We sell parts for small robots, turntables, dispensers and locks online, and I want our own DC gear motor, about 200,000 a year. It's a 12 V, 90:1 unit that turns at 58 rpm with nothing on the shaft and gives 0.28 N m all day on about 4 W. People overload these and hang wheels straight on the shaft. So the gearing must carry 0.39 N m for good, and the shaft 39 N sideways at the middle of its flat. Customers solder on two wires at the back and run it both ways from a plain driver. A two-second stall now and then mustn't kill it. Indoor use only.

It has to fit the brackets people already own. That means six M3 threads on a 31 mm circle, the first 30° round from the shaft. A round 12 mm boss (+0/-0.02) stands 6 mm out of the face, 7 mm off centre. The shaft in it is 6 mm (+0/-0.02) and ends 21 mm from the face, with a flat 12 mm long and 5.5 mm across (+0/-0.12). The body slides into a 38 mm bore. Keep it under 90 mm overall, terminals and shaft included, and under 210 g. Buyers use whatever screws they find, so an M3 screw that goes 5 mm in mustn't touch anything that moves.

It ships in a small carton in a courier bag and should take a 1 m drop in that carton with nothing coming loose. Most returns in this category are for noise, or for a shaft that slides in and out, so keep that play under 0.4 mm and make it quiet enough for a desk. I need it made for about $4, packed. How and where we make it is up to you.

**Design reasoning**

## What the numbers ask of the train

The rotor must turn at 58 × 90 = 5,220 rpm. I allow 90% efficiency a stage, which is 66% over four stages and is still to be tested. Working back from 0.39 N m at the output:

| Shaft | Free speed | Torque | Force on its wheel's teeth |
|---|---|---|---|
| Rotor | 5,200 rpm | 6.6 mN m | – |
| First gear | 2,080 | 15 | 2.3 N |
| Second gear | 694 | 40 | 5.3 N |
| Third gear | 231 | 108 | 14 N |
| Output | 58 | 390 | 39 N |

The load grows 17 times from the first wheel to the last, so each wheel gets its own material.

## Fitting 90:1 beside an offset shaft

The 38 mm bore leaves about 17.5 mm of radius inside a thin cover. I use module 0.5 and 10-tooth pinions. The motor sits on the body's axis, so the first wheel, with straight teeth, reaches 2.8 + N/2 mm from it and can have 29 teeth at most. The output wheel, 7 mm off centre, reaches 7.3 + N/4 and stops at 40.

| Choice | Taken | Rejected | Why it loses |
|---|---|---|---|
| Stages | four | three | The middle stage would need 90 / (2.9 × 4) = 7.8:1, a 78-tooth wheel 39 mm across |
| Train | offset spur gears | planetary | It ends on the axis, so the 7 mm offset needs one more gear pair |
| Gear pins | two, one shared by the first and third gears | three | One more ground pin and two more reamed holes |
| Output wheel | sintered steel | acetal | 39 / (4 × 0.5) × 4.8 = 94 MPa at the tooth root at 0.39 N m, where acetal breaks near 65 |
| Output bearing | oil-filled sleeve | ball bearings | They cost more, and the sleeve sees only 1.2 MPa |
| Motor | brushed, ferrite magnets | brushless | It needs electronics that a two-wire driver and $4 don't allow |

The stages are 10/25, 10/30, 10/30 and 10/40, which is exactly 90:1. The first runs fastest, so it is helical at 15° for quiet. The pinions are shifted by +0.4, which all but removes the undercut of 10 teeth. The wheels are shifted by -0.4, so the centres stay standard.

## Holding the shafts

Two steel plates stand 17 mm apart on three riveted posts. Two 2 mm pins are pressed into the base plate, and their front ends pass through the upper plate. The output mesh, taken as a point load of 41.5 N, bends its pin with 129 N mm, or 164 MPa. In a stall that is 750 MPa, which is why the pins are bearing steel at 60 HRC.

The output runs in a 12.5 mm long bushing and a small tail bush, about 22 mm apart. At 0.39 N m, the 39 N side load and the mesh force together put at most 91 N on the bushing, 91 / (6 × 12.5) = 1.2 MPa on average. The tail bush sees at most 44 N, and 103 N in a stall. At the bushing's mouth the side load bends the shaft with 39 × 9 = 351 N mm, or 17 MPa. The weakest section is the 4 mm clip groove, 11 mm from the tail bush: 44 × 11 = 484 N mm, or 77 MPa before its notch effect.

A 0.5 mm shim takes up most of the shaft's end float. Without it the play would be 0.7 mm; with it, it is 0.2.

The upper plate is notched behind each mounting hole, so a long customer's screw passes it. The output wheel starts 7.1 mm behind the face.

## A motor short enough for the carton

Ten millimetres more motor would add about 15 g of magnet, 8 g of can and 19 g of core, and would break both the length and the mass limit. The can is therefore kept to 30 mm; it is 34.8 mm across. Its three-tooth rotor is 22.8 mm across, with 0.4 mm of air to the magnets.

At 5,220 rpm (547 rad/s) the winding must give (12 - 0.1 × 7.7) / 547 = 0.0205 N m per ampere. I estimate that 185 turns of 0.14 mm wire a tooth give 0.0206, with 7.7 ohm at the terminals. At 0.33 A the output is (0.33 - 0.1) × 0.0206 × 90 × 0.66 = 0.28 N m, at 49 rpm. Stalled at 1.56 A it is 1.78 N m.

For the drop, the two 15 g magnets rest on lugs lanced from the can, are wedged by a wire spring and are glued. The rear cap is held by four staked bits of the can's rim.

## Pieces and how 200,000 a year makes them

| Pieces | Material | Process | What it asks of the shape |
|---|---|---|---|
| Cover | zinc | die-cast, drilled, tapped, chromed | 0.65° outside draft, 0.75 mm wall |
| Base and upper plates | steel DC01 | stamped, reamed, zinc-plated | seats within a 0.04 mm zone, from matched jigs |
| Can, rear cap | steel DC01 | drawn, pierced, plated | rounded corners; bearing pockets drawn in |
| Posts | brass C260 | turned, riveted | spigot at one end, pilot at the other |
| Gear pins | 100Cr6 | cut, hardened, ground | foot 0.03 mm thicker, for the press fit |
| Tail bush, spacers, stop ring | brass C360 | turned | – |
| Motor pinion | brass C360 | turned, hobbed | – |
| Helical wheel | 11SMnPb30 | turned, hobbed | – |
| Pinions | 16MnCr5 | turned, hobbed, case-hardened | knurled hub for the wheel |
| Middle wheel; third wheel | C45; 42CrMo4 at 30 HRC | turned, hobbed | soft enough for the knurl to bite |
| Output wheel | sintered steel | pressed, sintered, hardened | D hole comes from the die |
| Output and rotor bushings | sintered steel | sintered, oiled; the output one ground outside | bores sized by a pin, never cut |
| Output shaft; rotor shaft | stainless 420 | turned, milled, ground; headed, hardened, ground | – |
| Rotor sheets | M400-50A | stamped | pegs lock the stack in the die |
| Insulators and commutator ring; commutator hub; brush carrier | PA6; PBT-GF30 V0; PA6-GF30 V0 | moulded | – |
| Segments; tabs; brush arms | copper; brass C260; phosphor bronze | stamped | – |
| Magnet spring | spring steel | bent | – |

Bought: screws, retaining ring, shim, PTFE washers, magnets, winding wire, varistor, brushes and rivets.

## Two wires and no electronics

Current runs from a solder tab through the brush arm, brush and segment to three coils in delta, and back the same way. Reversing the supply reverses the shaft. A ring varistor on the commutator damps sparks. There are no other cables, and no hoses.

## Building it

The motor is closed first: magnets and spring into the can, then rotor and cap together, and the rim is staked. The motor pinion is pressed on against an anvil under the shaft's rear end. The frame is screwed to the motor, and the greased gears are stacked from fast to slow. Output shaft, upper plate and cover follow, and three screws close it. Those screws reopen the gearbox; the motor is not serviceable.

## Check against the brief

| Target | Verdict |
|---|---|
| 12 V, 90:1, 58 rpm | Ratio met; speed 58 rpm by calculation, to be tested |
| 0.28 N m on about 4 W | 0.33 × 12 = 3.96 W by calculation, of which 0.33² × 7.7 = 0.8 W heats coils and brushes; to be tested all day |
| 0.39 N m for good | Estimated flank pressures are 400, 590 and 660 MPa on the last three wheels, against 550, 770 and 900 allowed; life to be tested |
| 39 N sideways | 1.2 MPa on the bushing and 77 MPa in the shaft's clip groove, whose notch fatigue has to be worked out; the upper plate's stiffness is to be tested |
| Two soldered wires, both ways | Met: two tabs with 1.5 × 3 mm eyes, and no polarised part in the circuit |
| Two-second stall | The hottest coil takes 1.04² × 9.5 = 10.3 W in 1.25 g of copper, about 21 K a second, so 43 K; to be tested hot |
| Bracket fit | Met: six M3 on 31 mm, the first at 30°; boss 7 mm off centre and 6 out; shaft 21 out, its flat 12 long; boss and shaft are ground to 0.01–0.02 mm under size, flat 5.39–5.49 |
| 38 mm bore | Met: 37.0 mm |
| 90 mm overall | Met: 21 + 24 + 30 + 6.5 = 81.5 mm |
| 210 g | About 180 g estimated; to be weighed |
| Screw 5 mm in | Met: 2 mm to the output wheel, with its play taken up |
| Shaft play under 0.4 mm | 0.2 drawn, about 0.34 with estimated scatter; a pull that slips the wheel's knurl would add up to 0.25 and miss the limit, so the knurl must be shown to hold, or a washer must fill the gap at the clip; to be tested |
| 1 m drop, quiet on a desk | To be tested |
| Indoor use | Met: chromed cover, zinc-plated can, stainless shaft; the cover keeps grease in but not water out |
| $4 | Not costed: pieces, assembly and carton have to be priced and a place of making chosen; served by ferrite magnets, sleeve bearings, two gear pins and the sintered output wheel |

Weak spots, all still open:
- **Stalls must stay rare.** They put about 430 MPa on the output wheel's roots, against 700 to break, and bring the last two wheels' flanks near their static limit. If the knurl gave no help, the edge of the shaft's driving flat would see 3 × 1,780 / (1.62² × 4), about 510 MPa, where annealed 420 yields near 350. The knurl's share and the number of stalls the flanks bear have to be worked out; if they fall short, the flat must grow and the wheels be wider or harder.
- **There is no thermal cut-out, and that need is missed.** A plain driver won't limit the current in a longer stall, and the coils could burn. Before release the motor needs its own resettable fuse, which lets a two-second stall pass and trips before the coils scorch; the model doesn't have it. The fuse must hold 0.33 A in a warm motor, yet trip at 1.56 A within the few seconds that coils heating by 21 K a second can bear. Its type has to be found by trial, the winding matched to its resistance, and a seat worked out for it between one tab and its brush arm, which are riveted together.
- **The solder tabs stand 6.5 mm out.** The carton has to keep loads off them, and isn't designed yet.
- **Brush life is unknown** until motors have run. If it is too short, the brushes need more length or another grade.

design.py (build123d, millimetres) builds the pieces and their assembly, and ends with product, the parts list, where each made piece names the folder of its shop programs. Its other words: bodies: what moves as one, the first standing still; joins: how the copies of a body hold; joints: a tree, each at 0 in the pose drawn; flexible: thin and springy; couples: gears, screws, belts and cables; springs: their two ends; cables: drawn only; order: each copy with the way it comes from, and how far; show: about six seconds of the product at work; stands: false if it is held, hung or bolted down; mounted: what a wall, door or bench holds; in_place: wound, tied or threaded where it sits; yearly: how many are made in a year; spec: the ratings, loads, sizes and flows of such a product; drives: what moves each axis; tools: tool points with their payload; tolerances: datums, sizes and fits that matter, by piece. Part 1 of 2:

FILE: design.py
"""Gear motor, 12 V, 90:1: a brushed can motor behind a four-stage spur gearbox with an offset D shaft.

Every piece is drawn about z, which runs along the shafts toward the output.
"""

import math

from build123d import *


# Fits, on the diameter; knurls are drawn as plain rounds
PRESS, FIRM_PRESS = 0.02, 0.03  # under a knurl; plain seats in reamed holes
BUSHING_PRESS = 0.07  # porous bushings in sheet, pressed in over a sizing pin that keeps their bores
DEEP_PRESS = 0.08  # where a knurl, a nylon ring or a sprung lip gives
PILOT, RUN, SLIP, LOOSE = 0.04, 0.05, 0.1, 0.2  # posts and pins in the upper plate, whose zinc takes 0.01 of this; pieces that slide together; play round cast and moulded faces
LEAD_IN, EDGE = 0.3, 0.15  # chamfers of large and small bores
LAND = 0.15  # a sintered chamfer ends in this flat, so that its punch has no feather edge

# Mounting face and cover; heights count from the face
GEARBOX_D, GEARBOX_L = 37, 24
BODY_ROLL = -30
OFFSET = 7
BOLT_R = 15.5
M2_PITCH, M3_PITCH = 0.4, 0.5
MOUNT_THREAD, MOUNT_COUNT, MOUNT_START, MOUNT_SINK_D = 3, 6, 30, 3.7
POST_COUNT, POST_START = 3, 60
COVER_L, COVER_DRAFT, COVER_EDGE = 23, 0.65, 0.3
COVER_WALL, COVER_ROOT_R, FACE_T, MOUTH_L, MOUTH_FLARE = 0.75, 0.4, 3.5, 1.7, 0.02
RELIEF_D, RELIEF_H = 25, 1.1  # cored behind the crescent
CRESCENT_D, CRESCENT_DEPTH, CRESCENT_SLOPE, CRESCENT_BLEND = 25, 1, 1, 0.8
COLLAR_D, COVER_GAP_D = 15.2, 12.5
COVER_GAP_DEPTH, COVER_HOLE_D = 1, 12.1  # under the gap, the hole centres the face on the bushing
COUNTERBORE_D, COUNTERBORE_DEPTH, CORE_DRAFT, RECESS_LIP = 4.2, 1.9, 3, 0.2
RIB_ANGLE, RIB_W, RIB_H, RIB_PLAY = 190, 2.3, 0.6, 0.2
CASE_THREAD, CASE_HEAD_D, CASE_HEAD_H, CASE_SCREW_TURN = 2, 4, 1.6, 20
CASE_SCREW_L, CASE_HOLE_D = 6, 2.2

# Gear frame
BASE_D, BASE_T, PILOT_HOLE_D = 35.25, 2, 7.6
UPPER_D, UPPER_T, EAR_R, EAR_W = 30, 1.5, 16.6, 7
EYE_D, EYE_THROAT, SCALLOP_D = 2.8, 2, 3.6  # the ears' eyes; the notches behind the mounting holes
POST_D, POST_SPIGOT_D, POST_HEAD_D, POST_PROUD, POST_THREAD_L, POST_HOLE_L = 3.6, 2.5, 3.3, 0.15, 5.5, 7.5
HOLE_POSITION = 0.04  # the zone for the seats of pins, posts and bushes in both plates, whose jigs are bored from one master
POST_PILOT_L = 1.3  # shorter than the upper plate is thick, so that the screws clamp the plate
PIN_D, PIN_L, PIN_SUNK = 2, 21, 0.1
MOTOR_THREAD, MOTOR_SCREW_L, MOTOR_HEAD_D, MOTOR_HEAD_H = 3, 5, 5.6, 2.4
MOTOR_SCREW_R, MOTOR_SCREW_ANGLE, MOTOR_HOLE_D = 13, 160, 3.4  # their tips lie between the magnets
BASE_TOP = BASE_T - GEARBOX_L
UPPER_Z = -FACE_T - UPPER_T
POST_L = UPPER_Z - BASE_TOP

# Gears: 25/10 x 30/10 x 30/10 x 40/10 = 90
# Flank pressure in MPa at 0.39 N m, and what the wheel bears for life: middle wheel 400 and 550; third wheel 590 and 770; output wheel 660 and 900.
# Stalled at 1.78 N m, the output wheel's roots see 430 MPa, against the 700 at which hardened sinter breaks.
MODULE, PRESSURE_ANGLE, SHIFT, BACKLASH, HELIX = 0.5, 20, 0.4, 0.07, 15
PINION_TEETH, FIRST_TEETH, MIDDLE_TEETH, OUTPUT_TEETH = 10, 25, 30, 40
MOTOR_PINION_W, PINION_W, LONG_PINION_W, WHEEL_W, THIRD_W, OUTPUT_W = 2.7, 3.5, 5.3, 2, 2.5, 4
GEAR_HUB_D = 3.8  # a pinion's knurled hub, pressed into its wheel
GEAR_BORE = 2.1  # too small to hone after hardening
SPACER_D, SPACER_BORE, SHORT_SPACER_L, MIDDLE_SPACER_L, LONG_SPACER_L = 3.5, 2.1, 1.5, 4.5, 6.6
WASHER_D, WASHER_BORE, WASHER_T = 5, 2.2, 0.3
GEAR_PLAY = 0.1  # each pin's stack has four times this along it
FIRST_Z = BASE_TOP + SHORT_SPACER_L + GEAR_PLAY
SECOND_Z = BASE_TOP + MIDDLE_SPACER_L + 2 * GEAR_PLAY
THIRD_Z = FIRST_Z + WHEEL_W + PINION_W + WASHER_T + 2 * GEAR_PLAY
OUTPUT_Z = -11.1  # with the shim, this leaves the output 0.2 of end play

# Output
BUSHING_D, BUSHING_OUT, BUSHING_CHAMFER = 11.98, 6, 0.4
BUSHING_BORE, BUSHING_HOLE_D, BUSHING_FLANGE_D, BUSHING_FLANGE_T = 6.02, 12, 15, 1.5
SHAFT_D, SHAFT_OUT, SHAFT_CHAMFER = 5.98, 21, 0.4
FLAT_L, FLAT_ACROSS, FLAT_TURN = 12, 5.44, 187  # the D shaft's 5.5 +0/-0.12, at the middle of its band
GROUND_BAND, FLAT_BAND = [0, 0.01], 0.05  # shaft and bushing are ground to plus, within their 6 and 12 +0/-0.02; the flat is milled to plus or minus
SEAT_D, SEAT_L, TAIL_D = 5, 4.2, 4.9  # the seat is longer than the widest wheel, so that the clip always goes in
SEAT_ACROSS = 4.4  # the flat that drives the wheel's D hole
JOURNAL_D, JOURNAL_L = 2.94, 2.8  # the tail bush closes by 0.02 when it is pressed in
CLIP_GROOVE_D, CLIP_GROOVE_W, CLIP_D, CLIP_T = 4, 0.75, 9, 0.7  # DIN 6799
SHIM_BORE, SHIM_D, SHIM_T = 6, 12, 0.5  # DIN 988
TAIL_BUSH_D, TAIL_BORE, TAIL_FLANGE_D, TAIL_FLANGE_T, TAIL_BUSH_L = 4.5, 3, 6, 1, 2.9
END_PLAY = 0.1
JOURNAL_Z = BASE_TOP + TAIL_FLANGE_T + END_PLAY
SHOULDER_Z = OUTPUT_Z + OUTPUT_W
SEAT_Z = SHOULDER_Z - SEAT_L

# Motor shell; heights count from the can's front
CAN_D, CAN_L, BAND_D, BAND_L, BAND_RAMP = 34.8, 30, 35.2, 2.2, 0.3
MOTOR_TURN = 165  # the tabs' line, from the output's side
NOTCH_COUNT, NOTCH_START, NOTCH_W, NOTCH_DEPTH = 4, 30, 2.8, 0.9
LANCE_START, LANCE_W, LANCE_DEPTH = 25, 2.3, 0.9  # the can's front corner is lanced in as a stop for the magnets
LANCE_COUNT, LANCE_REACH, SIDE_LANCE_L, SIDE_LANCE_DEPTH = 3, 2.4, 6, 0.8  # two more lances in the far wall clock them
CAN_T, CAN_CORNER_R, STAKE_REACH = 1, 0.6, 1
CAP_SEAT_D = 33.8  # bored into the mouth, which leaves the cap a ledge of 0.5
POCKET_D, POCKET_R, POCKET_HOLE_D, BOSS_H = 5.5, 0.3, 3, 3
THREAD_COLLAR_D, THREAD_COLLAR_H = 3.7, 0.8  # extruded from the metal of the hole; with the floor it holds 3.6 turns
CAP_D, CAP_T, PLATFORM_D, PLATFORM_H = CAP_SEAT_D - SLIP, 0.8, 20, 0.8
ROTOR_BUSHING_L, ROTOR_BORE = 3.2, 2.06
MAGNET_BORE, MAGNET_L, MAGNET_ARC, GLUE_GAP = 23.6, 20, 140, 0.05
SPRING_WIRE, SPRING_LEG, SPRING_SPLAY, SPRING_PRELOAD, SPRING_Z = 1, 8, 6, 7, -9  # it presses with 7 N at 900 MPa
CAP_Z = BAND_L - CAN_L
FRONT_BUSHING_Z = BOSS_H - CAN_T - ROTOR_BUSHING_L
MAGNET_Z = -CAN_T - LANCE_DEPTH - MAGNET_L / 2

# Rotor
TIGHT_BORE, HUB_BORE = 2, 2.02  # of motor pinion and stop ring; of the commutator hub, whose plastic bears less
ROTOR_SHAFT_D, ROTOR_SHAFT_L, ROTOR_SHAFT_OUT = TIGHT_BORE + FIRM_PRESS, 38.5, 6
KNURL_D, CORE_BORE = 2.14, 2.05  # the sheets slide over the journal and bite on a straight knurl
STOP_L, STOP_GAP = 1.1, 0.4  # the stop ring is pressed on to suit the gauged can and cap, within the gap either way
POLES, CORE_D, CORE_HUB_D, TOOTH_W, SHOE_X, SHOE_T, SLOT_W = 3, 22.8, 8, 6, 8.9, 1.2, 2.2
SMALL_R = 0.25  # corners of the laminations and roots of the mouldings
SHEET_T, SHEETS = 0.5, 22
INTERLOCK_D, INTERLOCK_H, INTERLOCK_R = 1.5, 0.25, 6  # a half-sheared peg on each tooth locks and clocks the stack
INSULATOR_T, INSULATOR_D, LINER_T, LINER_L, LINER_NOSE_L, LINER_D = 0.8, 22, 0.65, 3, 0.5, 19.6
SLEEVE_D, SLEEVE_BORE, SLEEVE_H, FENCE_W, FENCE_H = 4, 2.2, 3.3, 11.4, 3
COIL_X, COIL_BUILD, LEAD_D = 4.2, 2, 0.14
COMMUTATOR_D, SEGMENT_T, SEGMENT_L, SEGMENT_GAP, TANG_W, TANG_R, TANG_BEND_R = 6, 0.4, 5.8, 0.6, 1.2, 7.4, 0.35
TANG_HEAD_W, TANG_HEAD_L = 2.2, 0.7  # the coils' ends are wrapped round the neck behind this head
HUB_L, HUB_FLANGE_D, HUB_FLANGE_T, HUB_RIB_W, HUB_RIB_H = 7.3, 8.4, 0.8, 0.6, 0.2
DOG_W, DOG_H = 0.9, 0.8  # the hub's dogs in the insulator time and drive the commutator
VARISTOR_D, VARISTOR_BORE, VARISTOR_T, RING_D, RING_T, RING_EDGE = 11, 8.2, 0.8, 8, 1.5, 0.25
CORE_L = SHEETS * SHEET_T
STOP_Z = FRONT_BUSHING_Z - END_PLAY - WASHER_T - STOP_L
CORE_TOP = STOP_Z - STOP_GAP - SLEEVE_H
CORE_Z = CORE_TOP - CORE_L
HUB_TOP = CORE_Z - SLEEVE_H
TANG_TOP = HUB_TOP - HUB_FLANGE_T
VARISTOR_Z = TANG_TOP - SEGMENT_T - VARISTOR_T
RING_Z = TANG_TOP - SEGMENT_T - RING_T
REAR_WASHER_Z = HUB_TOP - HUB_L - WASHER_T
REAR_BUSHING_Z = REAR_WASHER_Z - END_PLAY - ROTOR_BUSHING_L
CAP_POCKET_DEPTH = CAP_Z - REAR_BUSHING_Z

# Brush gear
TAB_R, TAB_W, TAB_OUT, TAB_CORNER, EYE_W, EYE_L, EYE_END = 14, 3.2, 6.5, 0.8, 1.5, 3, 1
TAB_T, TAB_FOOT_L, BARB_DEPTH, BARB_L, BARB_PITCH = 0.5, 5.7, 0.2, 1.1, 1.5
CARRIER_D, CARRIER_BORE, CARRIER_T, SKIRT_H, KEY_H, KEY_DRAFT = 32.4, 12, 1, 2.5, 9, 0.6
GATE_FLAT = 0.8  # the gate's stub stands on this flat of the skirt, clear of the can
KEY_ARC, SPRING_KEY_ARC, KEY_NOSE_L, KEY_NOSE_TAPER = 38, 30, 1.5, 8  # the spring's gap takes up the magnets' scatter, so its key is narrower
BLOCK_W, BLOCK_T, BLOCK_H, BLOCK_R = 6, 2.8, 2.6, 0.8
STUD_D, STUD_R, STUD_ANGLE, STUD_HEAD_D, STUD_HEAD_H = 1.6, 13, 25, 3.2, 0.6
ARM_T, ARM_W, ARM_BEND_R, ARM_TIP, ARM_PRELOAD = 0.15, 3, 0.4, 2.2, 8
BRUSH_W, BRUSH_H, BRUSH_L, PEG_W, PEG_H, PEG_L = 2.4, 2.2, 2.3, 1.6, 1.5, 1.4
WINDOW_H, LIP_W, LIP_L, LIP_BEND_R = 1.6, 1.2, 1, 0.3  # two lips, bent back out of the arm's window, pinch the peg
RIVET_D, RIVET_PITCH, RIVET_HEAD_D, RIVET_HEAD_H, RIVET_HOLE_D = 1, 2.5, 1.75, 0.6, 1.05
ARM_CLEAR = 0.2
BRUSH_Z = CAP_Z + CARRIER_T + ARM_CLEAR + ARM_W / 2
ARM_X = COMMUTATOR_D / 2 + BRUSH_L
ARM_REACH = TAB_R - TAB_T / 2
EYE_Y = BRUSH_Z + CAN_L + TAB_OUT - EYE_END - EYE_L / 2
RIVETS = [(0, 0), (RIVET_PITCH, 0)]

# The 12 V winding: N m an ampere, ohms at the tabs, amperes free and rated, and what the four stages pass on
VOLTS, TORQUE_CONSTANT, OHMS, FREE_AMPS, RATED_AMPS, EFFICIENCY = 12, 0.0206, 7.7, 0.1, 0.33, 0.66

UP = (Align.CENTER, Align.CENTER, Align.MIN)
DOWN = (Align.CENTER, Align.CENTER, Align.MAX)


def polar(radius, angle):
    return Vector(radius, 0).rotate(Axis.Z, angle)


def bearing(a, b):
    """The direction from a to b, in degrees."""
    return math.degrees(math.atan2(b.Y - a.Y, b.X - a.X))


def pitch_r(teeth, helix=0):
    return MODULE * teeth / 2 / math.cos(math.radians(helix))


def tip_r(teeth, shift, helix=0):
    return pitch_r(teeth, helix) + MODULE * (1 + shift)


def twist(teeth, helix, width):
    """How far a helical tooth turns about its axis over that width, in degrees."""
    return math.degrees(width * math.tan(math.radians(helix)) / pitch_r(teeth, helix))


def apex(a, to_a, b, to_b):
    """The point at these distances from a and b, left of the line from a to b."""
    span = (b - a).length
    return a + polar(to_a, bearing(a, b) + math.degrees(math.acos((to_a**2 + span**2 - to_b**2) / (2 * to_a * span))))


def meshed(pinion_at, wheel_at, wheel_turn, teeth):
    """The turn at which a pinion's tooth lies in a gap of its wheel."""
    line = bearing(pinion_at, wheel_at)
    return line + (line + 180 + 180 / teeth - wheel_turn) * teeth / PINION_TEETH


CENTRE, OUTPUT_AT = Vector(0, 0), Vector(OFFSET, 0)
PIN_A = apex(CENTRE, pitch_r(PINION_TEETH + FIRST_TEETH, HELIX), OUTPUT_AT, pitch_r(PINION_TEETH + OUTPUT_TEETH))
PIN_B_R = 5.6  # between the motor pinion and the nearest post
PIN_B = apex(CENTRE, PIN_B_R, PIN_A, pitch_r(PINION_TEETH + MIDDLE_TEETH))
POSTS = [polar(BOLT_R, POST_START + k * 360 / POST_COUNT) for k in range(POST_COUNT)]
MOUNTS = [polar(BOLT_R, MOUNT_START + k * 360 / MOUNT_COUNT) for k in range(MOUNT_COUNT)]
MOTOR_SCREWS = [polar(MOTOR_SCREW_R, MOTOR_SCREW_ANGLE + turn) for turn in (0, 180)]
CAN_THREADS = [at.rotate(Axis.Z, -MOTOR_TURN) for at in MOTOR_SCREWS]
INTERLOCKS = [polar(INTERLOCK_R, k * 360 / POLES) for k in range(POLES)]
STUDS = [polar(STUD_R, side + turn) for side in (0, 180) for turn in (-STUD_ANGLE, STUD_ANGLE)]


def section(points, plane=Plane.XZ):
    """A half section to revolve: (r, z) corners, or (r, z, radius) where the corner is rounded."""
    with BuildSketch() as half:
        Polygon(*[p[:2] for p in points], align=None)
        for r, z, radius in (p for p in points if len(p) == 3):
            fillet(half.vertices().sort_by_distance((r, z, 0))[0], radius)
    return plane * half.sketch


def sleeve(bore, outside, length, inner, outer):
    """The half section of a tube with its four edges broken."""
    a, b = bore / 2, outside / 2
    return section([(a + inner, 0), (b - outer, 0), (b, outer), (b, length - outer), (b - outer, length), (a + inner, length), (a, length - inner), (a, inner)])


def pressed_wall(r, start, end, into, edge=EDGE):
    """(r, z) along a sintered wall from one face to the other, with a chamfer and its land at each; into is 1 if the metal lies outside r, else -1."""
    rise = math.copysign(edge, end - start)
    return [(r + into * (LAND + edge), start), (r + into * LAND, start + rise), (r, start + rise), (r, end - rise), (r + into * LAND, end - rise), (r + into * (LAND + edge), end)]


def sector(inner_r, outer_r, arc, middle=0):
    """A piece of a ring."""
    with BuildSketch() as ring:
        with BuildLine():
            outer = CenterArc((0, 0), outer_r, middle - arc / 2, arc)
            inner = CenterArc((0, 0), inner_r, middle - arc / 2, arc)
            Line(outer @ 0, inner @ 0)
            Line(outer @ 1, inner @ 1)
        make_face()
    return ring.sketch


def gear_outline(teeth, shift, backlash=0, helix=0):
    """Involute teeth with fully rounded roots, the first tooth on +x."""
    normal = math.radians(PRESSURE_ANGLE)
    across = math.atan(math.tan(normal) / math.cos(math.radians(helix)))
    pitch, tip = pitch_r(teeth, helix), tip_r(teeth, shift, helix)
    base, root = pitch * math.cos(across), tip - 2.25 * MODULE
    at_base = (math.pi / 2 + 2 * shift * math.tan(normal)) / teeth - backlash / (2 * pitch) + math.tan(across) - across
    rolls = [math.sqrt((tip / base) ** 2 - 1) * math.sqrt(k / 6) for k in range(7)]
    flank = [(base * math.hypot(1, roll), math.degrees(at_base - roll + math.atan(roll))) for roll in rolls]
    step = 360 / teeth
    rising, falling = [polar(r, -half) for r, half in flank], [polar(r, half) for r, half in flank[::-1]]
    with BuildLine() as tooth:
        Spline(rising)
        ThreePointArc(rising[-1], (tip, 0), falling[0])
        Spline(falling)
        ThreePointArc(falling[-1], polar(root, step / 2), rising[0].rotate(Axis.Z, step))
    with BuildSketch() as outline:
        make_face([edge.rotate(Axis.Z, k * step) for k in range(teeth) for edge in tooth.edges()])
    return outline.sketch


def wheel_outline(teeth):
    return gear_outline(teeth, -SHIFT, BACKLASH)


def bore_section(d, length, edge=EDGE):
    """The half section of a through hole with both mouths chamfered."""
    return section([(0, 0), (d / 2 + edge, 0), (d / 2, edge), (d / 2, length - edge), (d / 2 + edge, length), (0, length)])


# Gearbox


def cover_r(z):
    return GEARBOX_D / 2 - MOUTH_FLARE - (z + COVER_L) * math.tan(math.radians(COVER_DRAFT))


def crescent():
    """The soft-edged recess in the face, round the bushing's collar."""
    rim, collar, run_out = CRESCENT_D / 2, COLLAR_D / 2, 1
    with BuildPart() as recess:
        revolve(section([(0, -CRESCENT_DEPTH), (rim - CRESCENT_SLOPE, -CRESCENT_DEPTH, CRESCENT_BLEND), (rim + run_out * CRESCENT_SLOPE, run_out), (0, run_out)]), Axis.Z)
        foot = collar + CRESCENT_SLOPE * (CRESCENT_DEPTH + run_out)
        ring = section([(0, -CRESCENT_DEPTH - run_out), (foot, -CRESCENT_DEPTH - run_out), (collar, 0, 2 * CRESCENT_BLEND), (0, 0)], Plane(OUTPUT_AT, (1, 0, 0), (0, -1, 0)))
        revolve(ring, Axis(OUTPUT_AT, (0, 0, 1)), mode=Mode.SUBTRACT)
    return recess.part


def cover_rib():
    """The key inside the cover, which finds the base plate's notch."""
    slope = math.tan(math.radians(COVER_DRAFT))
    with BuildPart() as rib:
        for z, outside in ((-COVER_L, GEARBOX_D / 2 - EDGE), (-FACE_T + COVER_ROOT_R, cover_r(-FACE_T) - EDGE)):
            inside = cover_r(z) - COVER_WALL - RIB_H
            with BuildSketch(Rot(Z=RIB_ANGLE) * Pos(inside, 0, z)):
                Rectangle(outside - inside, RIB_W + 2 * slope * (z + COVER_L), align=(Align.MIN, Align.CENTER))
        loft(ruled=True)
    return rib.part


def make_cover(machined=True):
    rim, mouth, slope = GEARBOX_D / 2, MOUTH_L - COVER_L, math.tan(math.radians(CORE_DRAFT))
    with BuildPart() as cover:
        revolve(section([(0, 0), (cover_r(0) - COVER_EDGE, 0), (cover_r(-COVER_EDGE), -COVER_EDGE), (cover_r(mouth), mouth), (rim, -COVER_L), (rim - COVER_WALL + EDGE, -COVER_L),
                         (rim - COVER_WALL, LEAD_IN - COVER_L), (cover_r(mouth) - COVER_WALL, mouth), (cover_r(-FACE_T) - COVER_WALL, -FACE_T, COVER_ROOT_R),
                         (RELIEF_D / 2 + RELIEF_H, -FACE_T, COVER_ROOT_R), (RELIEF_D / 2, RELIEF_H - FACE_T, COVER_ROOT_R), (0, RELIEF_H - FACE_T)]), Axis.Z)
        add(crescent(), mode=Mode.SUBTRACT)
        for places, d, depth in ((POSTS, COUNTERBORE_D, COUNTERBORE_DEPTH), ([OUTPUT_AT], COVER_GAP_D, COVER_GAP_DEPTH)):
            with Locations(*places):  # cored recesses with broken lips
                Cone(d / 2, d / 2 + depth * slope, depth, align=DOWN, mode=Mode.SUBTRACT)
                Cone(d / 2, d / 2 + RECESS_LIP, RECESS_LIP, align=DOWN, mode=Mode.SUBTRACT)
        add(cover_rib())
        if machined:
            with Locations(OUTPUT_AT):
                Hole(COVER_HOLE_D / 2)
            with Locations(*POSTS):
                Hole(CASE_HOLE_D / 2, FACE_T)
            with Locations(*MOUNTS):  # the 37 mm gear motor face: six M3 on a 31 mm circle; screws may enter 6.5
                CounterSinkHole(MOUNT_THREAD / 2, MOUNT_SINK_D / 2, FACE_T, 90)
    return cover.part


def base_outline():
    with BuildSketch() as outline:
        Circle(BASE_D / 2)
        with Locations(Rot(Z=RIB_ANGLE) * Pos(cover_r(BASE_TOP) - COVER_WALL - RIB_H - RIB_PLAY, 0)):
            Rectangle(BASE_T, RIB_W + 2 * RIB_PLAY, align=(Align.MIN, Align.CENTER), mode=Mode.SUBTRACT)
        fillet(outline.vertices().sort_by_distance((0, 0, 0))[:2], LEAD_IN)
    return outline.sketch


def make_base_plate():
    with BuildPart() as plate:
        extrude(base_outline(), BASE_T)
        with Locations(Rot(X=180)):  # the chamfer clears the fillet at the motor's boss
            CounterSinkHole(PILOT_HOLE_D / 2, PILOT_HOLE_D / 2 + LEAD_IN, BASE_T, 90)
        with Locations(*MOTOR_SCREWS):
            Hole(MOTOR_HOLE_D / 2)
        with Locations(PIN_A, PIN_B):
            Hole(PIN_D / 2)
        with Locations(OUTPUT_AT):
            Hole(TAIL_BUSH_D / 2)
        with Locations(*[Pos(at) * Rot(X=180) for at in POSTS]):
            CounterSinkHole(POST_SPIGOT_D / 2, POST_HEAD_D / 2, BASE_T, 90)
    return plate.part


def upper_outline():
    """A disc with three forked ears, which lie on the posts, and six notches that let the mounting screws pass."""
    with BuildSketch() as outline:
        with PolarLocations(0, POST_COUNT, POST_START):
            Rectangle(GEARBOX_D / 2, EAR_W, align=(Align.MIN, Align.CENTER))
        Circle(EAR_R, mode=Mode.INTERSECT)
        Circle(UPPER_D / 2)
        with Locations(*MOUNTS):
            Circle(SCALLOP_D / 2, mode=Mode.SUBTRACT)
        fillet(outline.vertices(), UPPER_T / 2)
        with PolarLocations(BOLT_R + EYE_THROAT, POST_COUNT, POST_START):
            SlotCenterToCenter(2 * EYE_THROAT, EYE_THROAT, mode=Mode.SUBTRACT)
    return outline.sketch


def make_upper_plate():
    with BuildPart() as plate:
        extrude(upper_outline(), UPPER_T)
        with Locations(OUTPUT_AT):
            Hole(BUSHING_HOLE_D / 2)
        with Locations(*POSTS):  # each eye wraps three quarters of a post's pilot
            Hole(EYE_D / 2)
        with Locations(*[Pos(at) * Rot(X=180) for at in (PIN_A, PIN_B)]):
            CounterSinkHole((PIN_D + RUN) / 2, PIN_D / 2 + LEAD_IN, UPPER_T, 90)
    return plate.part


def make_post(riveted=True):
    """Its shoulder is at z = 0; the spigot is riveted flush into the base plate's countersink, and the pilot on top locates the upper plate."""
    spigot, head, pilot, top = POST_SPIGOT_D / 2, POST_HEAD_D / 2, (EYE_D - PILOT) / 2, POST_L + POST_PILOT_L
    end = [(head, -BASE_T), (spigot, head - spigot - BASE_T)] if riveted else [(spigot - EDGE, -BASE_T - POST_PROUD), (spigot, EDGE - BASE_T - POST_PROUD)]
    with BuildPart() as post:
        revolve(section([(0, end[0][1]), *end, (spigot, 0), (POST_D / 2, 0), (POST_D / 2, POST_L), (pilot, POST_L), (pilot, top - LEAD_IN), (pilot - EDGE, top), (0, top)]), Axis.Z)
        with Locations((0, 0, top)):
            Hole(CASE_THREAD / 2, POST_THREAD_L)
            Hole((CASE_THREAD - M2_PITCH) / 2, POST_HOLE_L)
    return post.part


def pin_profile():
    """(r, z) up the pin: its foot is the press seat in the base plate."""
    r, seat, seat_top = PIN_D / 2, (PIN_D + FIRM_PRESS) / 2, BASE_T - PIN_SUNK
    return [(seat - LEAD_IN, 0), (seat, LEAD_IN), (seat, seat_top), (r, seat_top + LEAD_IN), (r, PIN_L - LEAD_IN), (r - LEAD_IN, PIN_L)]


def make_gear_pin():
    with BuildPart() as pin:
        revolve(section([(0, 0), *pin_profile(), (0, PIN_L)]), Axis.Z)
    return pin.part


def make_spacer(length):
    with BuildPart() as spacer:
        Cylinder(SPACER_D / 2, length, align=UP)
        Hole(SPACER_BORE / 2)
    return spacer.part


def make_short_spacer():
    return make_spacer(SHORT_SPACER_L)


def make_middle_spacer():
    return make_spacer(MIDDLE_SPACER_L)


def make_long_spacer():
    return make_spacer(LONG_SPACER_L)


def make_helical(teeth, shift, backlash, helix, width, bore):
    face = gear_outline(teeth, shift, backlash, helix).face()
    with BuildPart() as gear:
        add(Solid.extrude_linear_with_rotation(face, (0, 0, 0), (0, 0, width), twist(teeth, helix, width)))
        revolve(bore_section(bore, width), Axis.Z, mode=Mode.SUBTRACT)
    return gear.part


def make_motor_pinion():
    return make_helical(PINION_TEETH, SHIFT, 0, HELIX, MOTOR_PINION_W, TIGHT_BORE)


def make_helical_wheel():
    return make_helical(FIRST_TEETH, -SHIFT, BACKLASH, -HELIX, WHEEL_W, GEAR_HUB_D)


def make_pinion(width=PINION_W, hub=WHEEL_W):
    with BuildPart() as gear:
        Cylinder((GEAR_HUB_D + PRESS) / 2, hub, align=UP)
        chamfer(gear.edges().sort_by(Axis.Z)[0], EDGE)
        extrude(Pos(Z=hub) * gear_outline(PINION_TEETH, SHIFT), width)
        revolve(bore_section(GEAR_BORE, hub + width), Axis.Z, mode=Mode.SUBTRACT)
    return gear.part


def make_long_pinion():
    return make_pinion(LONG_PINION_W, THIRD_W)


def make_wheel(width):
    with BuildPart() as gear:
        extrude(wheel_outline(MIDDLE_TEETH), width)
        revolve(bore_section(GEAR_HUB_D, width), Axis.Z, mode=Mode.SUBTRACT)
    return gear.part


def make_middle_wheel():
    return make_wheel(WHEEL_W)


def make_third_wheel():
    return make_wheel(THIRD_W)


def d_hole(grow=0):
    """The output wheel's hole, with its flat toward +x."""
    with BuildSketch() as hole:
        Circle(SEAT_D / 2 + grow)
        with Locations((SEAT_ACROSS - SEAT_D / 2 + grow, 0)):
            Rectangle(SEAT_D, SEAT_D, align=(Align.MIN, Align.CENTER), mode=Mode.SUBTRACT)
    return hole.sketch


def make_output_wheel():
    """Hardened sinter: the shaft's knurl centres it, and the flat drives it."""
    with BuildPart() as gear:
        extrude(wheel_outline(OUTPUT_TEETH), OUTPUT_W)
        extrude(d_hole(), OUTPUT_W, mode=Mode.SUBTRACT)
        loft([Pos(Z=OUTPUT_W - EDGE) * d_hole(LAND), Pos(Z=OUTPUT_W) * d_hole(LAND + EDGE)], mode=Mode.SUBTRACT)  # the lead-in, inside the shaft's shoulder
    return gear.part


def make_output_shaft():
    """z = 0 lies in the mounting face. The wheel's seat is knurled and has a flat; the end is the usual 6 mm D shaft."""
    r, seat, tail, journal = SHAFT_D / 2, (SEAT_D + DEEP_PRESS) / 2, TAIL_D / 2, JOURNAL_D / 2
    end, groove = JOURNAL_Z - JOURNAL_L, SEAT_Z - CLIP_GROOVE_W
    with BuildPart() as shaft:
        revolve(section([(0, end), (journal - LEAD_IN, end), (journal, end + LEAD_IN), (journal, JOURNAL_Z), (tail - LEAD_IN, JOURNAL_Z), (tail, JOURNAL_Z + LEAD_IN),
                         (tail, groove), (CLIP_GROOVE_D / 2, groove), (CLIP_GROOVE_D / 2, SEAT_Z), (seat, SEAT_Z), (seat, SHOULDER_Z), (r, SHOULDER_Z),
                         (r, SHAFT_OUT - SHAFT_CHAMFER), (r - SHAFT_CHAMFER, SHAFT_OUT), (0, SHAFT_OUT)]), Axis.Z)
        with Locations((FLAT_ACROSS - r, 0, SHAFT_OUT)):
            Box(SHAFT_D, SHAFT_D, FLAT_L, align=(Align.MIN, Align.CENTER, Align.MAX), mode=Mode.SUBTRACT)
        with Locations((SEAT_ACROSS - SEAT_D / 2, 0, SHOULDER_Z)):
            Box(SHAFT_D, SHAFT_D, SHOULDER_Z - end, align=(Align.MIN, Align.CENTER, Align.MAX), mode=Mode.SUBTRACT)
    return shaft.part


def bushing_profile():
    """(r, z) up the output bushing from its flange: the press seat, then the 12 mm pilot, which passes the plate's hole freely."""
    seat = (BUSHING_HOLE_D + BUSHING_PRESS) / 2
    return [(seat, 0), (seat, UPPER_T), (BUSHING_D / 2, UPPER_T + LEAD_IN), (BUSHING_D / 2, BUSHING_OUT - UPPER_Z - BUSHING_CHAMFER)]


def make_output_bushing():
    """Oil-filled sintered iron, pressed into the upper plate until its flange seats at z = 0."""
    top, r, flange, bore = BUSHING_OUT - UPPER_Z, BUSHING_D / 2, BUSHING_FLANGE_D / 2, BUSHING_BORE
    with BuildPart() as bushing:
        revolve(section([(flange, -BUSHING_FLANGE_T), (flange, 0), *bushing_profile(), (r - BUSHING_CHAMFER, top),
                         *pressed_wall(bore / 2, top, -BUSHING_FLANGE_T, 1)]), Axis.Z)
    return bushing.part


def make_tail_bush():
    r, end = (TAIL_BUSH_D + FIRM_PRESS) / 2, TAIL_FLANGE_T - TAIL_BUSH_L
    with BuildPart() as bush:
        revolve(section([(TAIL_BORE / 2, end), (r - EDGE, end), (r, end + EDGE), (r, 0), (TAIL_FLANGE_D / 2, 0), (TAIL_FLANGE_D / 2, TAIL_FLANGE_T), (TAIL_BORE / 2, TAIL_FLANGE_T)]), Axis.Z)
    return bush.part


def make_ring(bore, outside, thickness):
    with BuildPart() as ring:
        Cylinder(outside / 2, thickness, align=UP)
        Hole(bore / 2)
    return ring.part


def make_e_clip():
    with BuildPart() as clip:
        with BuildSketch():
            Circle(CLIP_D / 2)
            Circle(CLIP_GROOVE_D / 2, mode=Mode.SUBTRACT)
            jaw = 0.42 * CLIP_GROOVE_D
            Polygon((0, jaw), (-CLIP_GROOVE_D / 2, jaw), (-CLIP_D / 2, jaw + 0.4), (-CLIP_D / 2, -jaw - 0.4), (-CLIP_GROOVE_D / 2, -jaw), (0, -jaw), align=None, mode=Mode.SUBTRACT)
            for side in (-1, 1):
                add(sector(CLIP_GROOVE_D / 4, 0.35 * CLIP_D, 70, side * 62), mode=Mode.SUBTRACT)
        extrude(amount=CLIP_T)
    return clip.part


def make_pan_screw(thread, length, head_d, head_h):
    """ISO 7045, with its cross recess."""
    r, head = thread / 2, head_d / 2
    with BuildPart() as screw:
        with BuildSketch(Plane.XZ):
            with BuildLine():
                Polyline((0.5 * head, head_h), (0, head_h), (0, -length), (0.76 * r, -length), (r, 0.24 * r - length), (r, 0), (head, 0), (head, 0.45 * head_h))
                TangentArc((head, 0.45 * head_h), (0.5 * head, head_h), tangent=(-0.25, 1))
            make_face()
        revolve(axis=Axis.Z)
        for plane in (Plane.XZ, Plane.YZ):
            with BuildSketch(plane):
                Polygon((-0.2 * head, 0.25 * head_h), (0.2 * head, 0.25 * head_h), (0.6 * head, head_h), (-0.6 * head, head_h), align=None)
            extrude(amount=0.13 * thread, both=True, mode=Mode.SUBTRACT)
    return screw.part


# Motor


def lances(inside):
    """What the lancing tools push in at the front corner: the dents outside, or the lugs inside on which the magnets stop."""
    t, rim = CAN_T * inside, CAN_D / 2 + CAN_T
    arc = math.degrees(LANCE_W / (CAN_D / 2))
    root, wall = CAN_D / 2 - LANCE_REACH - t / 2, CAN_D / 2 - t
    stop = section([(root - 2 * LANCE_DEPTH, LANCE_DEPTH - t), (root, -LANCE_DEPTH - t), (rim, -LANCE_DEPTH - t), (rim, LANCE_DEPTH - t)])
    side = section([(wall - SIDE_LANCE_DEPTH, CAN_T), (wall - SIDE_LANCE_DEPTH, SIDE_LANCE_DEPTH - SIDE_LANCE_L - t / 2), (wall + CAN_T, -CAN_T - SIDE_LANCE_L - t / 2), (wall + CAN_T, CAN_T)])
    with BuildPart() as pushed:
        for k in range(LANCE_COUNT):
            revolve(Rot(Z=LANCE_START + k * 360 / LANCE_COUNT - arc / 2) * stop, Axis.Z, arc)
        for start in (90 + MAGNET_ARC / 2, 270 - MAGNET_ARC / 2 - arc):
            revolve(Rot(Z=start) * side, Axis.Z, arc)
    return pushed.part


def can_inside(rim=-CAN_L):
    """The room in the can as it is drawn, down to the rim."""
    pocket, wall, band, floor = POCKET_D / 2, CAN_D / 2 - CAN_T, BAND_D / 2 - CAN_T, BOSS_H - CAN_T
    with BuildPart() as room:
        revolve(section([(0, floor), (pocket, floor, POCKET_R), (pocket, -CAN_T, POCKET_R + CAN_T), (wall, -CAN_T, CAN_CORNER_R),
                         (wall, CAP_Z), (band, CAP_Z - BAND_RAMP), (band, rim), (0, rim)]), Axis.Z)
        add(lances(inside=True), mode=Mode.SUBTRACT)
        with Locations(*[Pos(at) * Pos(Z=-CAN_T) for at in CAN_THREADS]):
            Cylinder(THREAD_COLLAR_D / 2, THREAD_COLLAR_H, align=DOWN, mode=Mode.SUBTRACT)
    return room.part


def can_outside(rim=-CAN_L):
    boss = POCKET_D / 2 + CAN_T
    with BuildPart() as body:
        revolve(section([(0, BOSS_H), (boss, BOSS_H, POCKET_R + CAN_T), (boss, 0, POCKET_R), (CAN_D / 2, 0, CAN_CORNER_R + CAN_T),
                         (CAN_D / 2, CAP_Z + BAND_RAMP), (BAND_D / 2, CAP_Z), (BAND_D / 2, rim), (0, rim)]), Axis.Z)
        add(lances(inside=False), mode=Mode.SUBTRACT)
    return body.part


def make_can(staked=True):
    seat = CAP_SEAT_D / 2
    with BuildPart() as can:
        add(can_outside())
        add(can_inside(), mode=Mode.SUBTRACT)
        revolve(section([(0, CAP_Z), (seat, CAP_Z), (seat, LEAD_IN - CAN_L), (seat + LEAD_IN, -CAN_L), (0, -CAN_L)]), Axis.Z, mode=Mode.SUBTRACT)
        Hole(POCKET_HOLE_D / 2)
        with Locations(*CAN_THREADS):
            Hole(MOTOR_THREAD / 2, CAN_T + THREAD_COLLAR_H)
        if staked:  # four bits of the rim are pushed in over the cap
            with Locations((0, 0, -CAN_L)), PolarLocations(BAND_D / 2, NOTCH_COUNT, NOTCH_START):
                Box(3 * CAN_T, NOTCH_W, NOTCH_DEPTH, align=UP, mode=Mode.SUBTRACT)
            with Locations((0, 0, NOTCH_DEPTH - CAN_L)), PolarLocations(seat - STAKE_REACH, NOTCH_COUNT, NOTCH_START):
                Box(STAKE_REACH + EDGE, NOTCH_W, BAND_L - CAP_T - NOTCH_DEPTH, align=(Align.MIN, Align.CENTER, Align.MIN))
    return can.part


def cap_line(outer, rim=CAP_D / 2):
    """One side of the rear cap, from the axis to the rim; its flange's inner side is at z = 0."""
    t, slant = CAP_T * outer, CAP_T * outer * math.tan(math.radians(22.5))
    pocket, platform = POCKET_D / 2 + t, PLATFORM_D / 2 + slant
    return [(0, -CAP_POCKET_DEPTH - t), (pocket, -CAP_POCKET_DEPTH - t, POCKET_R + t), (pocket, -PLATFORM_H - t, POCKET_R + CAP_T - t),
            (platform, -PLATFORM_H - t, CAP_T / 2 + t), (platform + PLATFORM_H, -t, 1.5 * CAP_T - t), (rim, -t)]


def blocks(grow=0):
    """The carrier's two blocks, which stand through windows in the cap."""
    with BuildSketch() as both:
        with PolarLocations(TAB_R, 2):
            RectangleRounded(BLOCK_T + grow, BLOCK_W + grow, BLOCK_R + grow / 2)
    return both.sketch


def make_rear_cap():
    with BuildPart() as cap:
        revolve(section(cap_line(True) + cap_line(False)[::-1]), Axis.Z)
        Hole(POCKET_HOLE_D / 2)
        extrude(blocks(LOOSE), -CAP_T, mode=Mode.SUBTRACT)
        with Locations(*STUDS):
            Hole((STUD_D + LOOSE) / 2)
    return cap.part


def make_rotor_bushing():
    """Oil-filled and porous, pressed home on the floor of its pocket; it runs on the hardened shaft."""
    with BuildPart() as bushing:
        revolve(section(pressed_wall((POCKET_D + BUSHING_PRESS) / 2, 0, ROTOR_BUSHING_L, -1, POCKET_R) + pressed_wall(ROTOR_BORE / 2, ROTOR_BUSHING_L, 0, 1)), Axis.Z)
    return bushing.part


def make_magnet():
    with BuildPart() as magnet:
        extrude(sector(MAGNET_BORE / 2, CAN_D / 2 - CAN_T - GLUE_GAP, MAGNET_ARC), MAGNET_L / 2, both=True)
        chamfer(magnet.edges().filter_by(GeomType.CIRCLE), LEAD_IN)
    return magnet.part


def spring_tip():
    """Where the magnet spring's tip lies: in the corner between the can's wall and a magnet's edge."""
    r = CAN_D / 2 - CAN_T - SPRING_WIRE / 2
    return polar(r, 90 - MAGNET_ARC / 2 - math.degrees(math.asin((SPRING_WIRE / 2 - PRESS) / r)))


def spring_bow_r():
    splay = math.radians(SPRING_SPLAY)
    return (spring_tip().Y - SPRING_LEG * math.sin(splay)) / math.cos(splay)


def make_magnet_spring():
    """A wire hairpin that goes in bow first and wedges both magnets against the side lances; free, it opens SPRING_PRELOAD further."""
    with BuildPart() as spring:
        with BuildLine() as path:
            bow = CenterArc((0, 0), spring_bow_r(), SPRING_SPLAY, 180 - 2 * SPRING_SPLAY)
            Line(bow @ 0, bow @ 0 - bow % 0 * SPRING_LEG)
            Line(bow @ 1, bow @ 1 + bow % 1 * SPRING_LEG)
        with BuildSketch(Plane(path.wire() @ 0, z_dir=path.wire() % 0)):
            Circle(SPRING_WIRE / 2)
        sweep(path=path.wire())
    return spring.part


def rotor_journals():
    """(r, z) up the rotor shaft's two ground ends; the knurl for the core lies between them."""
    r, knurl, rear = ROTOR_SHAFT_D / 2, KNURL_D / 2, ROTOR_SHAFT_OUT - ROTOR_SHAFT_L
    return ([(r - LEAD_IN, rear), (r, rear + LEAD_IN), (r, CORE_Z - LEAD_IN), (knurl, CORE_Z)],
            [(knurl, CORE_TOP), (r, CORE_TOP + LEAD_IN), (r, ROTOR_SHAFT_OUT - LEAD_IN), (r - LEAD_IN, ROTOR_SHAFT_OUT)])


def make_rotor_shaft():
    """z = 0 lies in the can's front."""
    rear, front = rotor_journals()
    with BuildPart() as shaft:
        revolve(section([(0, rear[0][1]), *rear, *front, (0, ROTOR_SHAFT_OUT)]), Axis.Z)
    return shaft.part


def make_stop_ring():
    return make_ring(TIGHT_BORE, SPACER_D, STOP_L)


def star(grow=0):
    """The rotor's hub, teeth and pole shoes, grown into the slots by that much."""
    with BuildSketch() as shoes:
        Circle(CORE_D / 2)
        with BuildSketch(mode=Mode.SUBTRACT):
            RegularPolygon(SHOE_X - grow, POLES, major_radius=False, rotation=180 / POLES)
            Circle(CORE_D / 2 - SHOE_T, mode=Mode.INTERSECT)
        with PolarLocations(CORE_D / 2, POLES, 180 / POLES):
            Rectangle(4 * SHOE_T, SLOT_W, mode=Mode.SUBTRACT)
        Circle(CORE_HUB_D / 2 + grow)
        with PolarLocations(0, POLES):
            Rectangle(SHOE_X, TOOTH_W + 2 * grow, align=(Align.MIN, Align.CENTER))
        fillet([v for v in shoes.vertices() if math.hypot(v.X, v.Y) < LINER_D / 2 or not grow], SMALL_R)
    return shoes.sketch


def make_lamination():
    with BuildPart() as sheet:
        extrude(star(), SHEET_T)
        Hole(CORE_BORE / 2)
        with Locations(*INTERLOCKS):
            Cylinder((INTERLOCK_D + PRESS) / 2, SHEET_T + INTERLOCK_H, align=UP)
            Cylinder(INTERLOCK_D / 2, INTERLOCK_H, align=UP, mode=Mode.SUBTRACT)
    return sheet.part


def make_end_lamination():
    """Pierced where the others have pegs, so that the stack ends flat."""
    with BuildPart() as sheet:
        extrude(star(), SHEET_T)
        Hole(CORE_BORE / 2)
        with Locations(*INTERLOCKS):
            Hole(INTERLOCK_D / 2)
    return sheet.part


def make_insulator():
    """It lies on the core's end at z = 0; its liners reach into the slots, and its fences keep the end turns in."""
    with BuildPart() as insulator:
        with BuildSketch():
            add(star(LINER_T))
            Circle(INSULATOR_D / 2, mode=Mode.INTERSECT)
        extrude(amount=INSULATOR_T)
        with BuildSketch():
            add(star(LINER_T))
            Circle(LINER_D / 2, mode=Mode.INTERSECT)
            add(star(SLIP / 2), mode=Mode.SUBTRACT)
        extrude(amount=-LINER_L)
        loft([Pos(Z=-LINER_L) * star(SLIP / 2 + LEAD_IN), Pos(Z=LINER_NOSE_L - LINER_L) * star(SLIP / 2)], mode=Mode.SUBTRACT)  # the liners' lead-in
        with PolarLocations(SHOE_X - LINER_T, POLES):
            Box(INSULATOR_T, FENCE_W, FENCE_H, align=(Align.MIN, Align.CENTER, Align.MIN))
        revolve(section([(0, 0), (SLEEVE_D / 2 + 1, 0), (SLEEVE_D / 2 + 1, INSULATOR_T), (SLEEVE_D / 2, INSULATOR_T, SMALL_R), (SLEEVE_D / 2, SLEEVE_H), (0, SLEEVE_H)]), Axis.Z)
        Hole(SLEEVE_BORE / 2)
        with Locations((0, 0, SLEEVE_H)), PolarLocations(0, POLES, 180 / POLES):
            Box(SLEEVE_D, DOG_W + LOOSE, DOG_H + LOOSE, align=(Align.MIN, Align.CENTER, Align.MAX), mode=Mode.SUBTRACT)
    return insulator.part


def make_coil():
    """185 turns of 0.14 mm enamelled wire round the tooth on +x, drawn as one hank."""
    wide, long = TOOTH_W + 2 * LINER_T, CORE_L + 2 * INSULATOR_T
    with BuildPart() as coil:
        with BuildSketch(Plane.YZ.offset(COIL_X)):
            RectangleRounded(wide + 2 * COIL_BUILD, long + 2 * COIL_BUILD, COIL_BUILD)
        extrude(amount=SHOE_X - LINER_T - COIL_X)
        fillet(coil.faces().filter_by(Axis.X).edges(), COIL_BUILD / 3)
        Box(CORE_D, wide, long, mode=Mode.SUBTRACT)
        chamfer(coil.faces().sort_by(Axis.X)[-1].inner_wires()[0].edges(), SMALL_R)
    return coil.part


def make_commutator_hub(bore=HUB_BORE):
    """Its flange's top is z = 0; three dogs on it key into the insulator, three pads under it clock the tangs, and three ribs part the shells."""
    with BuildPart() as hub:
        Cylinder(HUB_FLANGE_D / 2, HUB_FLANGE_T, align=DOWN)
        Cylinder((COMMUTATOR_D + PRESS) / 2 - SEGMENT_T, HUB_L, align=DOWN)  # the ring presses the shells into it
        chamfer(hub.edges().sort_by(Axis.Z)[0], EDGE)
        with BuildSketch(Plane.XY.offset(-HUB_FLANGE_T)):
            Circle(HUB_FLANGE_D / 2)
            Circle(COMMUTATOR_D / 2, mode=Mode.SUBTRACT)
            with PolarLocations(COMMUTATOR_D / 2, POLES):
                Rectangle(COMMUTATOR_D, TANG_W + 0.1, mode=Mode.SUBTRACT)
        extrude(amount=-SEGMENT_T)
        with PolarLocations(0, POLES, 180 / POLES):
            Box(COMMUTATOR_D / 2 - SEGMENT_T + HUB_RIB_H, HUB_RIB_W, HUB_FLANGE_T + SEGMENT_L, align=(Align.MIN, Align.CENTER, Align.MAX))
        with PolarLocations(0, POLES):
            Box(SLEEVE_D / 2, DOG_W, DOG_H, align=(Align.MIN, Align.CENTER, Align.MIN))
        Hole(bore / 2)
    return hub.part


def make_segment():
    """A copper shell about +x with its T-headed tang turned outward at z = 0."""
    r, neck = COMMUTATOR_D / 2, SEGMENT_T + TANG_BEND_R
    edge = polar(r - SEGMENT_T / 4, 180 / POLES - math.degrees(SEGMENT_GAP / COMMUTATOR_D))
    with BuildPart() as segment:
        revolve(section([(r - SEGMENT_T, -neck), (r - SEGMENT_T, 0, neck - 0.01), (TANG_R, 0), (TANG_R, -SEGMENT_T), (r, -SEGMENT_T, TANG_BEND_R - 0.01), (r, -neck)]), Axis.Z)
        Box(2 * TANG_R, TANG_W, 2 * neck, align=(Align.MIN, Align.CENTER, Align.MAX), mode=Mode.INTERSECT)
        with Locations((TANG_R, 0, 0)):
            Box(TANG_HEAD_L, TANG_HEAD_W, SEGMENT_T, align=(Align.MAX, Align.CENTER, Align.MAX))
        with BuildSketch(Plane.XY.offset(-neck)):
            Circle(r)
            Circle(r - SEGMENT_T, mode=Mode.SUBTRACT)
            with Locations((edge.X, 0)):  # the edges are trimmed square to the die
                Rectangle(r, 2 * edge.Y, align=(Align.MIN, Align.CENTER), mode=Mode.INTERSECT)
        extrude(amount=neck - SEGMENT_L)
    return segment.part


def make_commutator_ring():
    """Pressed over the three shells up to their tangs, it clamps them to the hub."""
    with BuildPart() as ring:
        revolve(sleeve(COMMUTATOR_D - DEEP_PRESS, RING_D, RING_T, RING_EDGE, EDGE), Axis.Z)
    return ring.part


def skirt_outline(inset=0):
    """The carrier's rim, with the flat for its gate toward +y."""
    with BuildSketch() as outline:
        Circle(CARRIER_D / 2 - inset)
        with Locations((0, CARRIER_D / 2 - GATE_FLAT - inset)):
            Rectangle(CARRIER_D, CARRIER_D, align=(Align.CENTER, Align.MIN), mode=Mode.SUBTRACT)
    return outline.sketch

def make_brush_carrier(staked=True):
    """It lies on the cap's inner side at z = 0, held by four heat-staked studs; its wide key reaches between the magnets and so times the brushes, and the narrow one shuts the spring in."""
    rim, skirt = CARRIER_D / 2, CARRIER_D / 2 - CARRIER_T
    with BuildPart() as carrier:
        extrude(skirt_outline(), SKIRT_H)
        extrude(Pos(Z=CARRIER_T) * skirt_outline(CARRIER_T), SKIRT_H, mode=Mode.SUBTRACT)
        fillet(carrier.faces().filter_by(Axis.Z).sort_by(Axis.Z)[1].edges(), SMALL_R)
        Hole(CARRIER_BORE / 2)
        lean = (KEY_H - KEY_NOSE_L - SKIRT_H) * math.tan(math.radians(KEY_DRAFT))
        for side, arc in ((0, SPRING_KEY_ARC), (180, KEY_ARC)):
            loft([Pos(Z=SKIRT_H) * sector(skirt, rim, arc + 1, side), Pos(Z=KEY_H - KEY_NOSE_L) * sector(skirt + lean, rim - lean, arc, side),
                  Pos(Z=KEY_H) * sector(skirt + EDGE, rim - EDGE, arc - KEY_NOSE_TAPER, side)], ruled=True)
        extrude(blocks(), -BLOCK_H)
        with PolarLocations(TAB_R, 2):
            Box(TAB_T, TAB_W, 2 * (BLOCK_H + CARRIER_T), mode=Mode.SUBTRACT)
        with Locations(*STUDS):
            Cylinder(STUD_D / 2, CAP_T + STUD_HEAD_H * (1 if staked else (STUD_HEAD_D / STUD_D) ** 2), align=DOWN)
        if staked:
            with Locations(*[Pos(at) * Pos(Z=-CAP_T) for at in STUDS]):
                Cylinder(STUD_HEAD_D / 2, STUD_HEAD_H, align=DOWN)
    return carrier.part


def tab_outline():
    """y runs rearward from the brush's middle: a foot for the arm, a shank whose barbs bite into the carrier, and the blade."""
    half, shoulder, tip = TAB_W / 2, ARM_W / 2 + ARM_CLEAR, BRUSH_Z + CAN_L + TAB_OUT
    barbs = [p for y in (shoulder + BARB_PITCH, shoulder + 2 * BARB_PITCH) for p in ((half, y - BARB_L), (half + BARB_DEPTH, y - BARB_L + BARB_DEPTH / 2), (half, y))]
    side = [*barbs, (half, tip - TAB_CORNER), (half - TAB_CORNER, tip)]
    return [(-half, -ARM_W / 2), (TAB_FOOT_L - half, -ARM_W / 2), (TAB_FOOT_L - half, shoulder), (half, shoulder), *side, *[(-x, y) for x, y in side[::-1]]]


def make_tab():
    with BuildPart() as tab:
        with BuildSketch():
            Polygon(*tab_outline(), align=None)
            with Locations((0, EYE_Y)):
                SlotOverall(EYE_L, EYE_W, rotation=90, mode=Mode.SUBTRACT)
            with Locations(*RIVETS):
                Circle(RIVET_HOLE_D / 2, mode=Mode.SUBTRACT)
        extrude(amount=TAB_T)
    return tab.part


def make_brush_arm():
    """Its foot lies on the tab at z = 0, and its leaf stands along +z; free, the leaf leans ARM_PRELOAD further in."""
    back, tip, grip = ARM_X + ARM_T, ARM_REACH + ARM_TIP, (PEG_W - DEEP_PRESS) / 2
    root = grip + ARM_T + LIP_BEND_R
    with BuildPart() as arm:
        extrude(section([(-TAB_W / 2, 0), (back, 0, ARM_BEND_R + ARM_T), (back, tip), (ARM_X, tip), (ARM_X, ARM_T, ARM_BEND_R), (-TAB_W / 2, ARM_T)]), ARM_W / 2, both=True)
        with Locations(*RIVETS):
            Hole(RIVET_HOLE_D / 2)
        with Locations((ARM_X, 0, ARM_REACH)):
            Box(PEG_L, WINDOW_H, 2 * root, mode=Mode.SUBTRACT)
        for side in (-1, 1):
            inner, outer, end = (ARM_REACH + side * z for z in (grip, grip + ARM_T, root + ARM_T))
            lip = [(ARM_X, end), (ARM_X, inner, LIP_BEND_R + ARM_T), (ARM_X + LIP_L, inner), (ARM_X + LIP_L, outer), (back, outer, LIP_BEND_R), (back, end)]
            extrude(section(lip), LIP_W / 2, both=True)
    return arm.part


def make_brush():
    """Copper-graphite; its hollow face runs on the commutator about z, and its chamfered peg goes between the arm's lips until the shoulder seats."""
    with BuildPart() as brush:
        Box(ARM_X, BRUSH_W, BRUSH_H, align=(Align.MIN, Align.CENTER, Align.CENTER))
        Box(ARM_X + PEG_L, PEG_W, PEG_H, align=(Align.MIN, Align.CENTER, Align.CENTER))
        chamfer(brush.faces().sort_by(Axis.X)[-1].edges(), LEAD_IN)
        Hole(COMMUTATOR_D / 2)
    return brush.part


def make_rivet():
    grip = TAB_T + ARM_T
    with BuildPart() as rivet:
        with BuildSketch(Plane.XZ):
            with BuildLine():
                Polyline((RIVET_HEAD_D / 2, 0), (RIVET_D / 2, 0), (RIVET_D / 2, -grip), (RIVET_HEAD_D / 2, -grip))
                TangentArc((0, RIVET_HEAD_H), (RIVET_HEAD_D / 2, 0), tangent=(1, 0))
                TangentArc((0, -grip - RIVET_HEAD_H), (RIVET_HEAD_D / 2, -grip), tangent=(1, 0))
                Line((0, RIVET_HEAD_H), (0, -grip - RIVET_HEAD_H))
            make_face()
        revolve(axis=Axis.Z)
    return rivet.part


# Places: the gearbox lies along x with its face at x = 0
GEARBOX = Location(Plane((0, 0, GEARBOX_D / 2), Vector(0, 1, 0).rotate(Axis.X, BODY_ROLL), (1, 0, 0)))
MOTOR = GEARBOX * Pos(Z=-GEARBOX_L) * Rot(Z=MOTOR_TURN)
BRUSH_SIDES = [MOTOR * Rot(Z=turn) for turn in (0, 180)]
ARMS = [side * Location(Plane((ARM_REACH, 0, BRUSH_Z), (0, 1, 0), (-1, 0, 0))) for side in BRUSH_SIDES]
TEETH = [MOTOR * Rot(Z=k * 360 / POLES) for k in range(POLES)]
MOTOR_PINION_Z = ROTOR_SHAFT_OUT - MOTOR_PINION_W - GEARBOX_L
THIRD_TURN = meshed(PIN_A, OUTPUT_AT, FLAT_TURN, OUTPUT_TEETH)
SECOND_TURN = meshed(PIN_B, PIN_A, THIRD_TURN, MIDDLE_TEETH)
FIRST_TURN = meshed(PIN_A, PIN_B, SECOND_TURN, MIDDLE_TEETH)
MOTOR_PINION_TURN = meshed(CENTRE, PIN_A, FIRST_TURN, FIRST_TEETH) - twist(PINION_TEETH, HELIX, FIRST_Z - MOTOR_PINION_Z)


def on(at, z, turn=0):
    """A place in the gearbox."""
    return GEARBOX * Pos(at.X, at.Y, z) * Rot(Z=turn)


def spot(place, *point):
    return [round(v, 4) for v in (place * Pos(*point)).position]


def way(place, *direction):
    return [round(v, 6) for v in (place * Pos(*direction)).position - place.position]


if __name__ == "__main__":
    case_screw = make_pan_screw(CASE_THREAD, CASE_SCREW_L, CASE_HEAD_D, CASE_HEAD_H)
    motor_screw = make_pan_screw(MOTOR_THREAD, MOTOR_SCREW_L, MOTOR_HEAD_D, MOTOR_HEAD_H)
    post, pin, short_spacer, washer = make_post(), make_gear_pin(), make_short_spacer(), make_ring(WASHER_BORE, WASHER_D, WASHER_T)
    bushing, magnet, pinion = make_rotor_bushing(), make_magnet(), make_pinion()
    lamination, insulator, coil, segment = make_lamination(), make_insulator(), make_coil(), make_segment()
    tab, arm, brush, rivet = make_tab(), make_brush_arm(), make_brush(), make_rivet()
    assembly = Compound(children=[
        GEARBOX * make_cover(),  # Cover-1
        *[on(at, -COUNTERBORE_DEPTH, CASE_SCREW_TURN) * case_screw for at in POSTS],  # Case screw
        on(CENTRE, UPPER_Z) * make_upper_plate(),  # Upper plate-1
        on(OUTPUT_AT, UPPER_Z) * make_output_bushing(),  # Output bushing-1
        on(CENTRE, -GEARBOX_L) * make_base_plate(),  # Base plate-1
        *[on(at, BASE_TOP) * motor_screw for at in MOTOR_SCREWS],  # Motor screw
        *[on(at, BASE_TOP) * post for at in POSTS],  # Post
        *[on(at, PIN_SUNK - GEARBOX_L) * pin for at in (PIN_A, PIN_B)],  # Gear pin
        on(OUTPUT_AT, BASE_TOP) * make_tail_bush(),  # Tail bush-1
        on(PIN_A, BASE_TOP) * short_spacer,  # Short spacer-1
        on(PIN_A, FIRST_Z, FIRST_TURN) * make_helical_wheel(),  # Helical wheel-1
        on(PIN_A, FIRST_Z, FIRST_TURN) * pinion,  # Pinion-1
        on(PIN_A, THIRD_Z - GEAR_PLAY - WASHER_T) * washer,  # Thrust washer-1
        on(PIN_A, THIRD_Z, THIRD_TURN) * make_third_wheel(),  # Third wheel-1
        on(PIN_A, THIRD_Z, THIRD_TURN) * make_long_pinion(),  # Long pinion-1
        on(PIN_A, UPPER_Z - SHORT_SPACER_L) * short_spacer,  # Short spacer-2
        on(PIN_B, BASE_TOP) * make_middle_spacer(),  # Middle spacer-1
        on(PIN_B, SECOND_Z, SECOND_TURN) * make_middle_wheel(),  # Middle wheel-1
        on(PIN_B, SECOND_Z, SECOND_TURN) * pinion,  # Pinion-2
        on(PIN_B, UPPER_Z - LONG_SPACER_L) * make_long_spacer(),  # Long spacer-1
        on(OUTPUT_AT, 0, FLAT_TURN) * make_output_shaft(),  # Output shaft-1
        on(OUTPUT_AT, OUTPUT_Z, FLAT_TURN) * make_output_wheel(),  # Output wheel-1
